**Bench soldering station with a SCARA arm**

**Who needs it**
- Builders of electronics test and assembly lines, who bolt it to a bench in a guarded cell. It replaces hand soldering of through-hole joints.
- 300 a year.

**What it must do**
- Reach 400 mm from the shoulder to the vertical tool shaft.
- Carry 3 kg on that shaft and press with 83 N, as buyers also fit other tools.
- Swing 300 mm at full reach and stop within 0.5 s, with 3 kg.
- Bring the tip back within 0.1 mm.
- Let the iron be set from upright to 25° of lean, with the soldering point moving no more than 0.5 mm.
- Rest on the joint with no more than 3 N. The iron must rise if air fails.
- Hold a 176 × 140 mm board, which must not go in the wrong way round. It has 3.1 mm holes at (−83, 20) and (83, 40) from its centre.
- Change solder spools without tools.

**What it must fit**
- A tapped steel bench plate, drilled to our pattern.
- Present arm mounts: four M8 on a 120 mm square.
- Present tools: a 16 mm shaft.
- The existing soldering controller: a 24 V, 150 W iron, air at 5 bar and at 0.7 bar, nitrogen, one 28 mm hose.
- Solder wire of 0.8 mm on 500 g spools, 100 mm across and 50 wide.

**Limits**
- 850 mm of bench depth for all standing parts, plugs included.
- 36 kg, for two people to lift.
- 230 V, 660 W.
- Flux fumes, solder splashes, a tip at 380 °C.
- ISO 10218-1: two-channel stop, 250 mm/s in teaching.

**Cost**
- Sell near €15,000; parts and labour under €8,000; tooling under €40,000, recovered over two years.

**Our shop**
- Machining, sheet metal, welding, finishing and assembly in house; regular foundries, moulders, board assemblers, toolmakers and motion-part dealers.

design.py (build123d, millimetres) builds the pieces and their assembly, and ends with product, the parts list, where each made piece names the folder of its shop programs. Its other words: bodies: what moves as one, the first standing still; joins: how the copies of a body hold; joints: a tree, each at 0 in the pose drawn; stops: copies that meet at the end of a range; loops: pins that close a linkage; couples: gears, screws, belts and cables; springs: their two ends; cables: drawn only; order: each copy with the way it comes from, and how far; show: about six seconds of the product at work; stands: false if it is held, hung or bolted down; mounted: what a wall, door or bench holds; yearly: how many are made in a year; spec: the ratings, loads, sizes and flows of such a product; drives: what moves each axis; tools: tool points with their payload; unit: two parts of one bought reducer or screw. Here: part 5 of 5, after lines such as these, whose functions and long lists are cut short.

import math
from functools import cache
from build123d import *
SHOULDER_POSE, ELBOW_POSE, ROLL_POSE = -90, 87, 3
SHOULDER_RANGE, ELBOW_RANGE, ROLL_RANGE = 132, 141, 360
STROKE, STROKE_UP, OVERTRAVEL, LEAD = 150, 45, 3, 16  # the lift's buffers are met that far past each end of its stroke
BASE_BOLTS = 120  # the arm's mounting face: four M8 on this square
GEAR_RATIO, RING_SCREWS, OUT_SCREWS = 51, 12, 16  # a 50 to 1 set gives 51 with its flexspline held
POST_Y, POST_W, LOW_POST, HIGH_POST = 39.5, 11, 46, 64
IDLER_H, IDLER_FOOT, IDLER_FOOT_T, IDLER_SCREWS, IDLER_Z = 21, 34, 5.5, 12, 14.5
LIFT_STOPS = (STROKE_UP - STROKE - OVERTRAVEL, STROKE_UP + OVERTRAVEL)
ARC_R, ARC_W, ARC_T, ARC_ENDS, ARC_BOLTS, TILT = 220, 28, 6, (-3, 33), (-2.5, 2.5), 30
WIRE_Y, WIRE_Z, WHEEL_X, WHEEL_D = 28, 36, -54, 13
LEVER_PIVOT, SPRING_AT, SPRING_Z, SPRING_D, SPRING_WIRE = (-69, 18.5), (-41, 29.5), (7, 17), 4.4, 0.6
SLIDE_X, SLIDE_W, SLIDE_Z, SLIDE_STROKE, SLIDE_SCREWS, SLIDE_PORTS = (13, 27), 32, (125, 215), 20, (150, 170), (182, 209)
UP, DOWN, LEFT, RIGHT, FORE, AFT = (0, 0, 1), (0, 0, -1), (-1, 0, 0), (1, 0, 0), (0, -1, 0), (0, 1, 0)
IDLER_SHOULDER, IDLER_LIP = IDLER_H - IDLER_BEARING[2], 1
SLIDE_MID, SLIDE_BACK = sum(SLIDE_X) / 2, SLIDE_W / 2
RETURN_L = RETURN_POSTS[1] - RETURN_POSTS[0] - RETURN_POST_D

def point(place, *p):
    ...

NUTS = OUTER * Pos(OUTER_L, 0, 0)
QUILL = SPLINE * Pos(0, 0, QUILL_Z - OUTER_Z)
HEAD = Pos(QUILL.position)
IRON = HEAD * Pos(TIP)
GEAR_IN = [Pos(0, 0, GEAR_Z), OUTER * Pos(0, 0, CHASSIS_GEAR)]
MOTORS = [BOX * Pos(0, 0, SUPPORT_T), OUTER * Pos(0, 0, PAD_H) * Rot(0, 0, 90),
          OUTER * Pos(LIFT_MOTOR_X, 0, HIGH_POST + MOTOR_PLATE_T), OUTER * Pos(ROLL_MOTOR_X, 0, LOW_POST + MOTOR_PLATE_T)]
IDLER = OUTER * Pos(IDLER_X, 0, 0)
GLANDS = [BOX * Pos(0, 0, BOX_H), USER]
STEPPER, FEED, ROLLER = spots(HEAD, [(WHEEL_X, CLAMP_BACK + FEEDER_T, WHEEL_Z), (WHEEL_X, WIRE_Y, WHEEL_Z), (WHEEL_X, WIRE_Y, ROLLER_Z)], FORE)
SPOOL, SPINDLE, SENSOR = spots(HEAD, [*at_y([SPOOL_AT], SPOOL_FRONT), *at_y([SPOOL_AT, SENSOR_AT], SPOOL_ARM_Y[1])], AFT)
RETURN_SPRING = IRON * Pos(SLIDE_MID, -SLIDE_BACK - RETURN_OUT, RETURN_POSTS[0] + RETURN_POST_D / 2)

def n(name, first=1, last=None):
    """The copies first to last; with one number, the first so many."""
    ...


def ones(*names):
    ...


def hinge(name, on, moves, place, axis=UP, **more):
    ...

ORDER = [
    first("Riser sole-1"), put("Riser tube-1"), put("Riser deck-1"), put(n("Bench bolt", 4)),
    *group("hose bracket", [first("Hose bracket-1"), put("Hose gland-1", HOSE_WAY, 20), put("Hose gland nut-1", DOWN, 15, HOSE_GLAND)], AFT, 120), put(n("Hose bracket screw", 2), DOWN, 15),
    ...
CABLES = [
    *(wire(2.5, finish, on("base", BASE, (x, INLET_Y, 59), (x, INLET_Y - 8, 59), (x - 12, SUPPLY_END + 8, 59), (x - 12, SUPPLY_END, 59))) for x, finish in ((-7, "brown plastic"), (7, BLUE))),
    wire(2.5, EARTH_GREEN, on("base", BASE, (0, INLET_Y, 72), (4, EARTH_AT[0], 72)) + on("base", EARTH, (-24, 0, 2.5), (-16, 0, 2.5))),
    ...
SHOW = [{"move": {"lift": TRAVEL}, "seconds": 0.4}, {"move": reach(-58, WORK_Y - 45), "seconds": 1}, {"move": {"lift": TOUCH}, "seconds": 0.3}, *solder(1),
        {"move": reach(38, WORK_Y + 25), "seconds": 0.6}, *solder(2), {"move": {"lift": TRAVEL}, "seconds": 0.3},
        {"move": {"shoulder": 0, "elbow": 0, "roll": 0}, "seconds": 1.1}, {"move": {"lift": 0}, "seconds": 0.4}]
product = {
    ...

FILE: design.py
    "joints": [
        hinge("shoulder", "base", "inner arm", GEAR_IN[0] * Pos(0, 0, -11), range=[-SHOULDER_RANGE - SHOULDER_POSE, SHOULDER_RANGE - SHOULDER_POSE]),
        hinge("elbow", "inner arm", "outer arm", GEAR_IN[1] * Pos(0, 0, -10), range=[-ELBOW_RANGE - ELBOW_POSE, ELBOW_RANGE - ELBOW_POSE]),
        hinge("roll", "outer arm", "spline nut", NUTS, range=[-ROLL_RANGE, ROLL_RANGE]),  # the arm's own range; with this hose the station's limits keep it within 115 each way
        {"name": "lift", "type": "slide", "on": "spline nut", "moves": "quill", "at": list(NUTS.position), "axis": list(UP), "range": [STROKE_UP - STROKE, STROKE_UP]},  # the arm's own stroke, which ends short of both buffers; the station's limits keep the head above bench and fixture
        hinge("shoulder rotor", "base", "shoulder rotor", MOTORS[0]), hinge("elbow rotor", "outer arm", "elbow rotor", MOTORS[1]),
        hinge("lift rotor", "outer arm", "lift rotor", MOTORS[2]), hinge("roll rotor", "outer arm", "roll rotor", MOTORS[3]),
        hinge("screw nut", "outer arm", "screw nut", NUTS * Pos(0, 0, HIGH_POST)), hinge("idler", "outer arm", "idler", IDLER * Pos(0, 0, IDLER_Z + IDLER_SHOULDER)),
        hinge("conduit", "base", "conduit", GLANDS[0] * Pos(0, 0, 9)),
        hinge("iron angle", "quill", "slide", IRON * Pos(0, 0, -SLIDE_STROKE), FORE, range=[0, TILT], holds_by=["Arc bolt-1", "Arc plate-1"]),  # no pin stands on this axis: the carrier's tongue runs in the arc's groove
        {"name": "iron slide", "type": "slide", "on": "slide", "moves": "iron", "at": list(point(IRON, SLIDE_MID, 0, SLIDE_Z[0])), "axis": list(DOWN), "range": [0, SLIDE_STROKE]},
        hinge("wire feed", "quill", "feed wheel", STEPPER, AFT),
        hinge("pinch lever", "quill", "pinch lever", HEAD * Pos(LEVER_PIVOT[0], WIRE_Y, LEVER_PIVOT[1]), AFT, range=[0, 5]),
        hinge("pinch roller", "pinch lever", "pinch roller", ROLLER, AFT),
        hinge("spool", "quill", "spool", SPOOL, AFT)],
    "loops": [{"between": ["conduit", "outer arm"], "at": list(point(GLANDS[1], 0, 0, 9)), "axis": list(UP)}],
    "stops": [{"joint": "lift", "at": LIFT_STOPS[1], "between": ["Lift buffer-1", "Spline nut-1"]}, {"joint": "lift", "at": LIFT_STOPS[0], "between": ["Lift buffer-2", "Screw nut-1"]},
              *({"joint": "iron slide", "at": at, "between": ["Air slide rods-1", "Air slide body-1"]} for at in (0, SLIDE_STROKE)),
              *({"joint": "iron angle", "at": at, "between": ["Slide carrier-1", "Arc plate-1"]} for at in (0, TILT))],
    "couples": [
        {"follows": "shoulder rotor", "drive": "shoulder", "ratio": GEAR_RATIO, "between": ["Shoulder wave generator-1", "Shoulder circular spline-1"], "unit": True},
        {"follows": "elbow rotor", "drive": "elbow", "ratio": -GEAR_RATIO, "between": ["Elbow wave generator-1", "Elbow circular spline-1"], "unit": True},
        {"follows": "screw nut", "drive": "lift", "ratio": -360 / LEAD, "between": ["Screw nut-1", "Quill-1"], "unit": True},  # it also turns one to one with the roll, or the quill would climb
        {"follows": "lift rotor", "drive": "screw nut", "between": ["Lift motor pulley-1", "Screw pulley-1"], "belt": "Lift belt-1"},
        {"follows": "idler", "drive": "roll", "between": ["Idler pulley-1", "Spline pulley-1"], "belt": "Roll output belt-1"},
        {"follows": "roll rotor", "drive": "idler", "between": ["Roll motor pulley-1", "Idler pulley-1"], "belt": "Roll motor belt-1"},
        {"follows": "pinch roller", "drive": "wire feed", "between": ["Pinch roller-1", "Feed wheel-1"], "friction": True}],
    "springs": [{"copy": "Pinch spring-1", "from": ["quill", list(point(HEAD, *SPRING_AT, SPRING_Z[0]))], "to": ["pinch lever", list(point(HEAD, *SPRING_AT, SPRING_Z[1]))]},
                {"copy": "Return spring-1", "from": ["iron", list(RETURN_SPRING.position)], "to": ["slide", list(point(RETURN_SPRING, 0, 0, RETURN_L))]}],
    "drives": [  # motor torque x ratio x efficiency; the amplifiers can give 2.5 times the rated current, but are set to hold shoulder and elbow to the peaks that the gear maker permits
        {"joint": "shoulder", "by": ["Shoulder motor-1", "Shoulder rotor-1"], "rated": 22, "peak": 56, "speed": 360, "brake": False},
        {"joint": "elbow", "by": ["Elbow motor-1", "Elbow rotor-1"], "rated": 11, "peak": 28, "speed": 600, "brake": False},
        {"joint": "lift", "by": ["Lift motor-1", "Lift rotor-1"], "rated": 150, "peak": 380, "speed": 1000, "brake": True, "with": "roll"},
        {"joint": "roll", "by": ["Roll motor-1", "Roll rotor-1"], "rated": 2.6, "peak": 5, "speed": 2600, "brake": False},  # its amplifier keeps the peak to what the output belt bears
        {"joint": "iron slide", "by": ["Air slide body-1", "Air slide rods-1"], "rated": 21, "peak": 25, "speed": 200},  # 5 bar and the spring lift it; 0.7 bar on the pistons' full faces lowers it, so the tip floats on the joint with 2.5 N
        {"joint": "wire feed", "by": ["Feed motor-1", "Feed motor shaft-1"], "rated": 0.04, "peak": 0.06, "speed": 450}],
    "tools": [{"on": "Quill-1", "at": list(QUILL.position), "payload_kg": 3}],
    "cables": CABLES,
    "order": ORDER,
    "show": SHOW,
    "stands": False,
    "mounted": ["Riser sole-1", *n("Bench bolt", 4), *n("Foot flange", 4)],  # the bench is a tapped steel plate; the feet are bolted to it once the fixture is lined up, and those bolts are left out
    "spec": {"grams": 32000,  # the arm's 16 kg, with riser, fixture and head as estimated
             "volts": 230, "watts": 660, "mates": [["Pedestal-1", f"holes {BASE_BOLTS}"]],
             "hot": dict.fromkeys(ones("Iron", "Iron heater", "Iron tip"), 380),  # the set temperature; the iron's grip stays near 60
             "loads": [{"on": "Quill-1", "newtons": 83, "way": list(UP), "at": list(QUILL.position)},  # the arm's rated push
                       {"on": "Quill-1", "newtons": 30, "way": list(DOWN), "at": list(QUILL.position)}]},
}
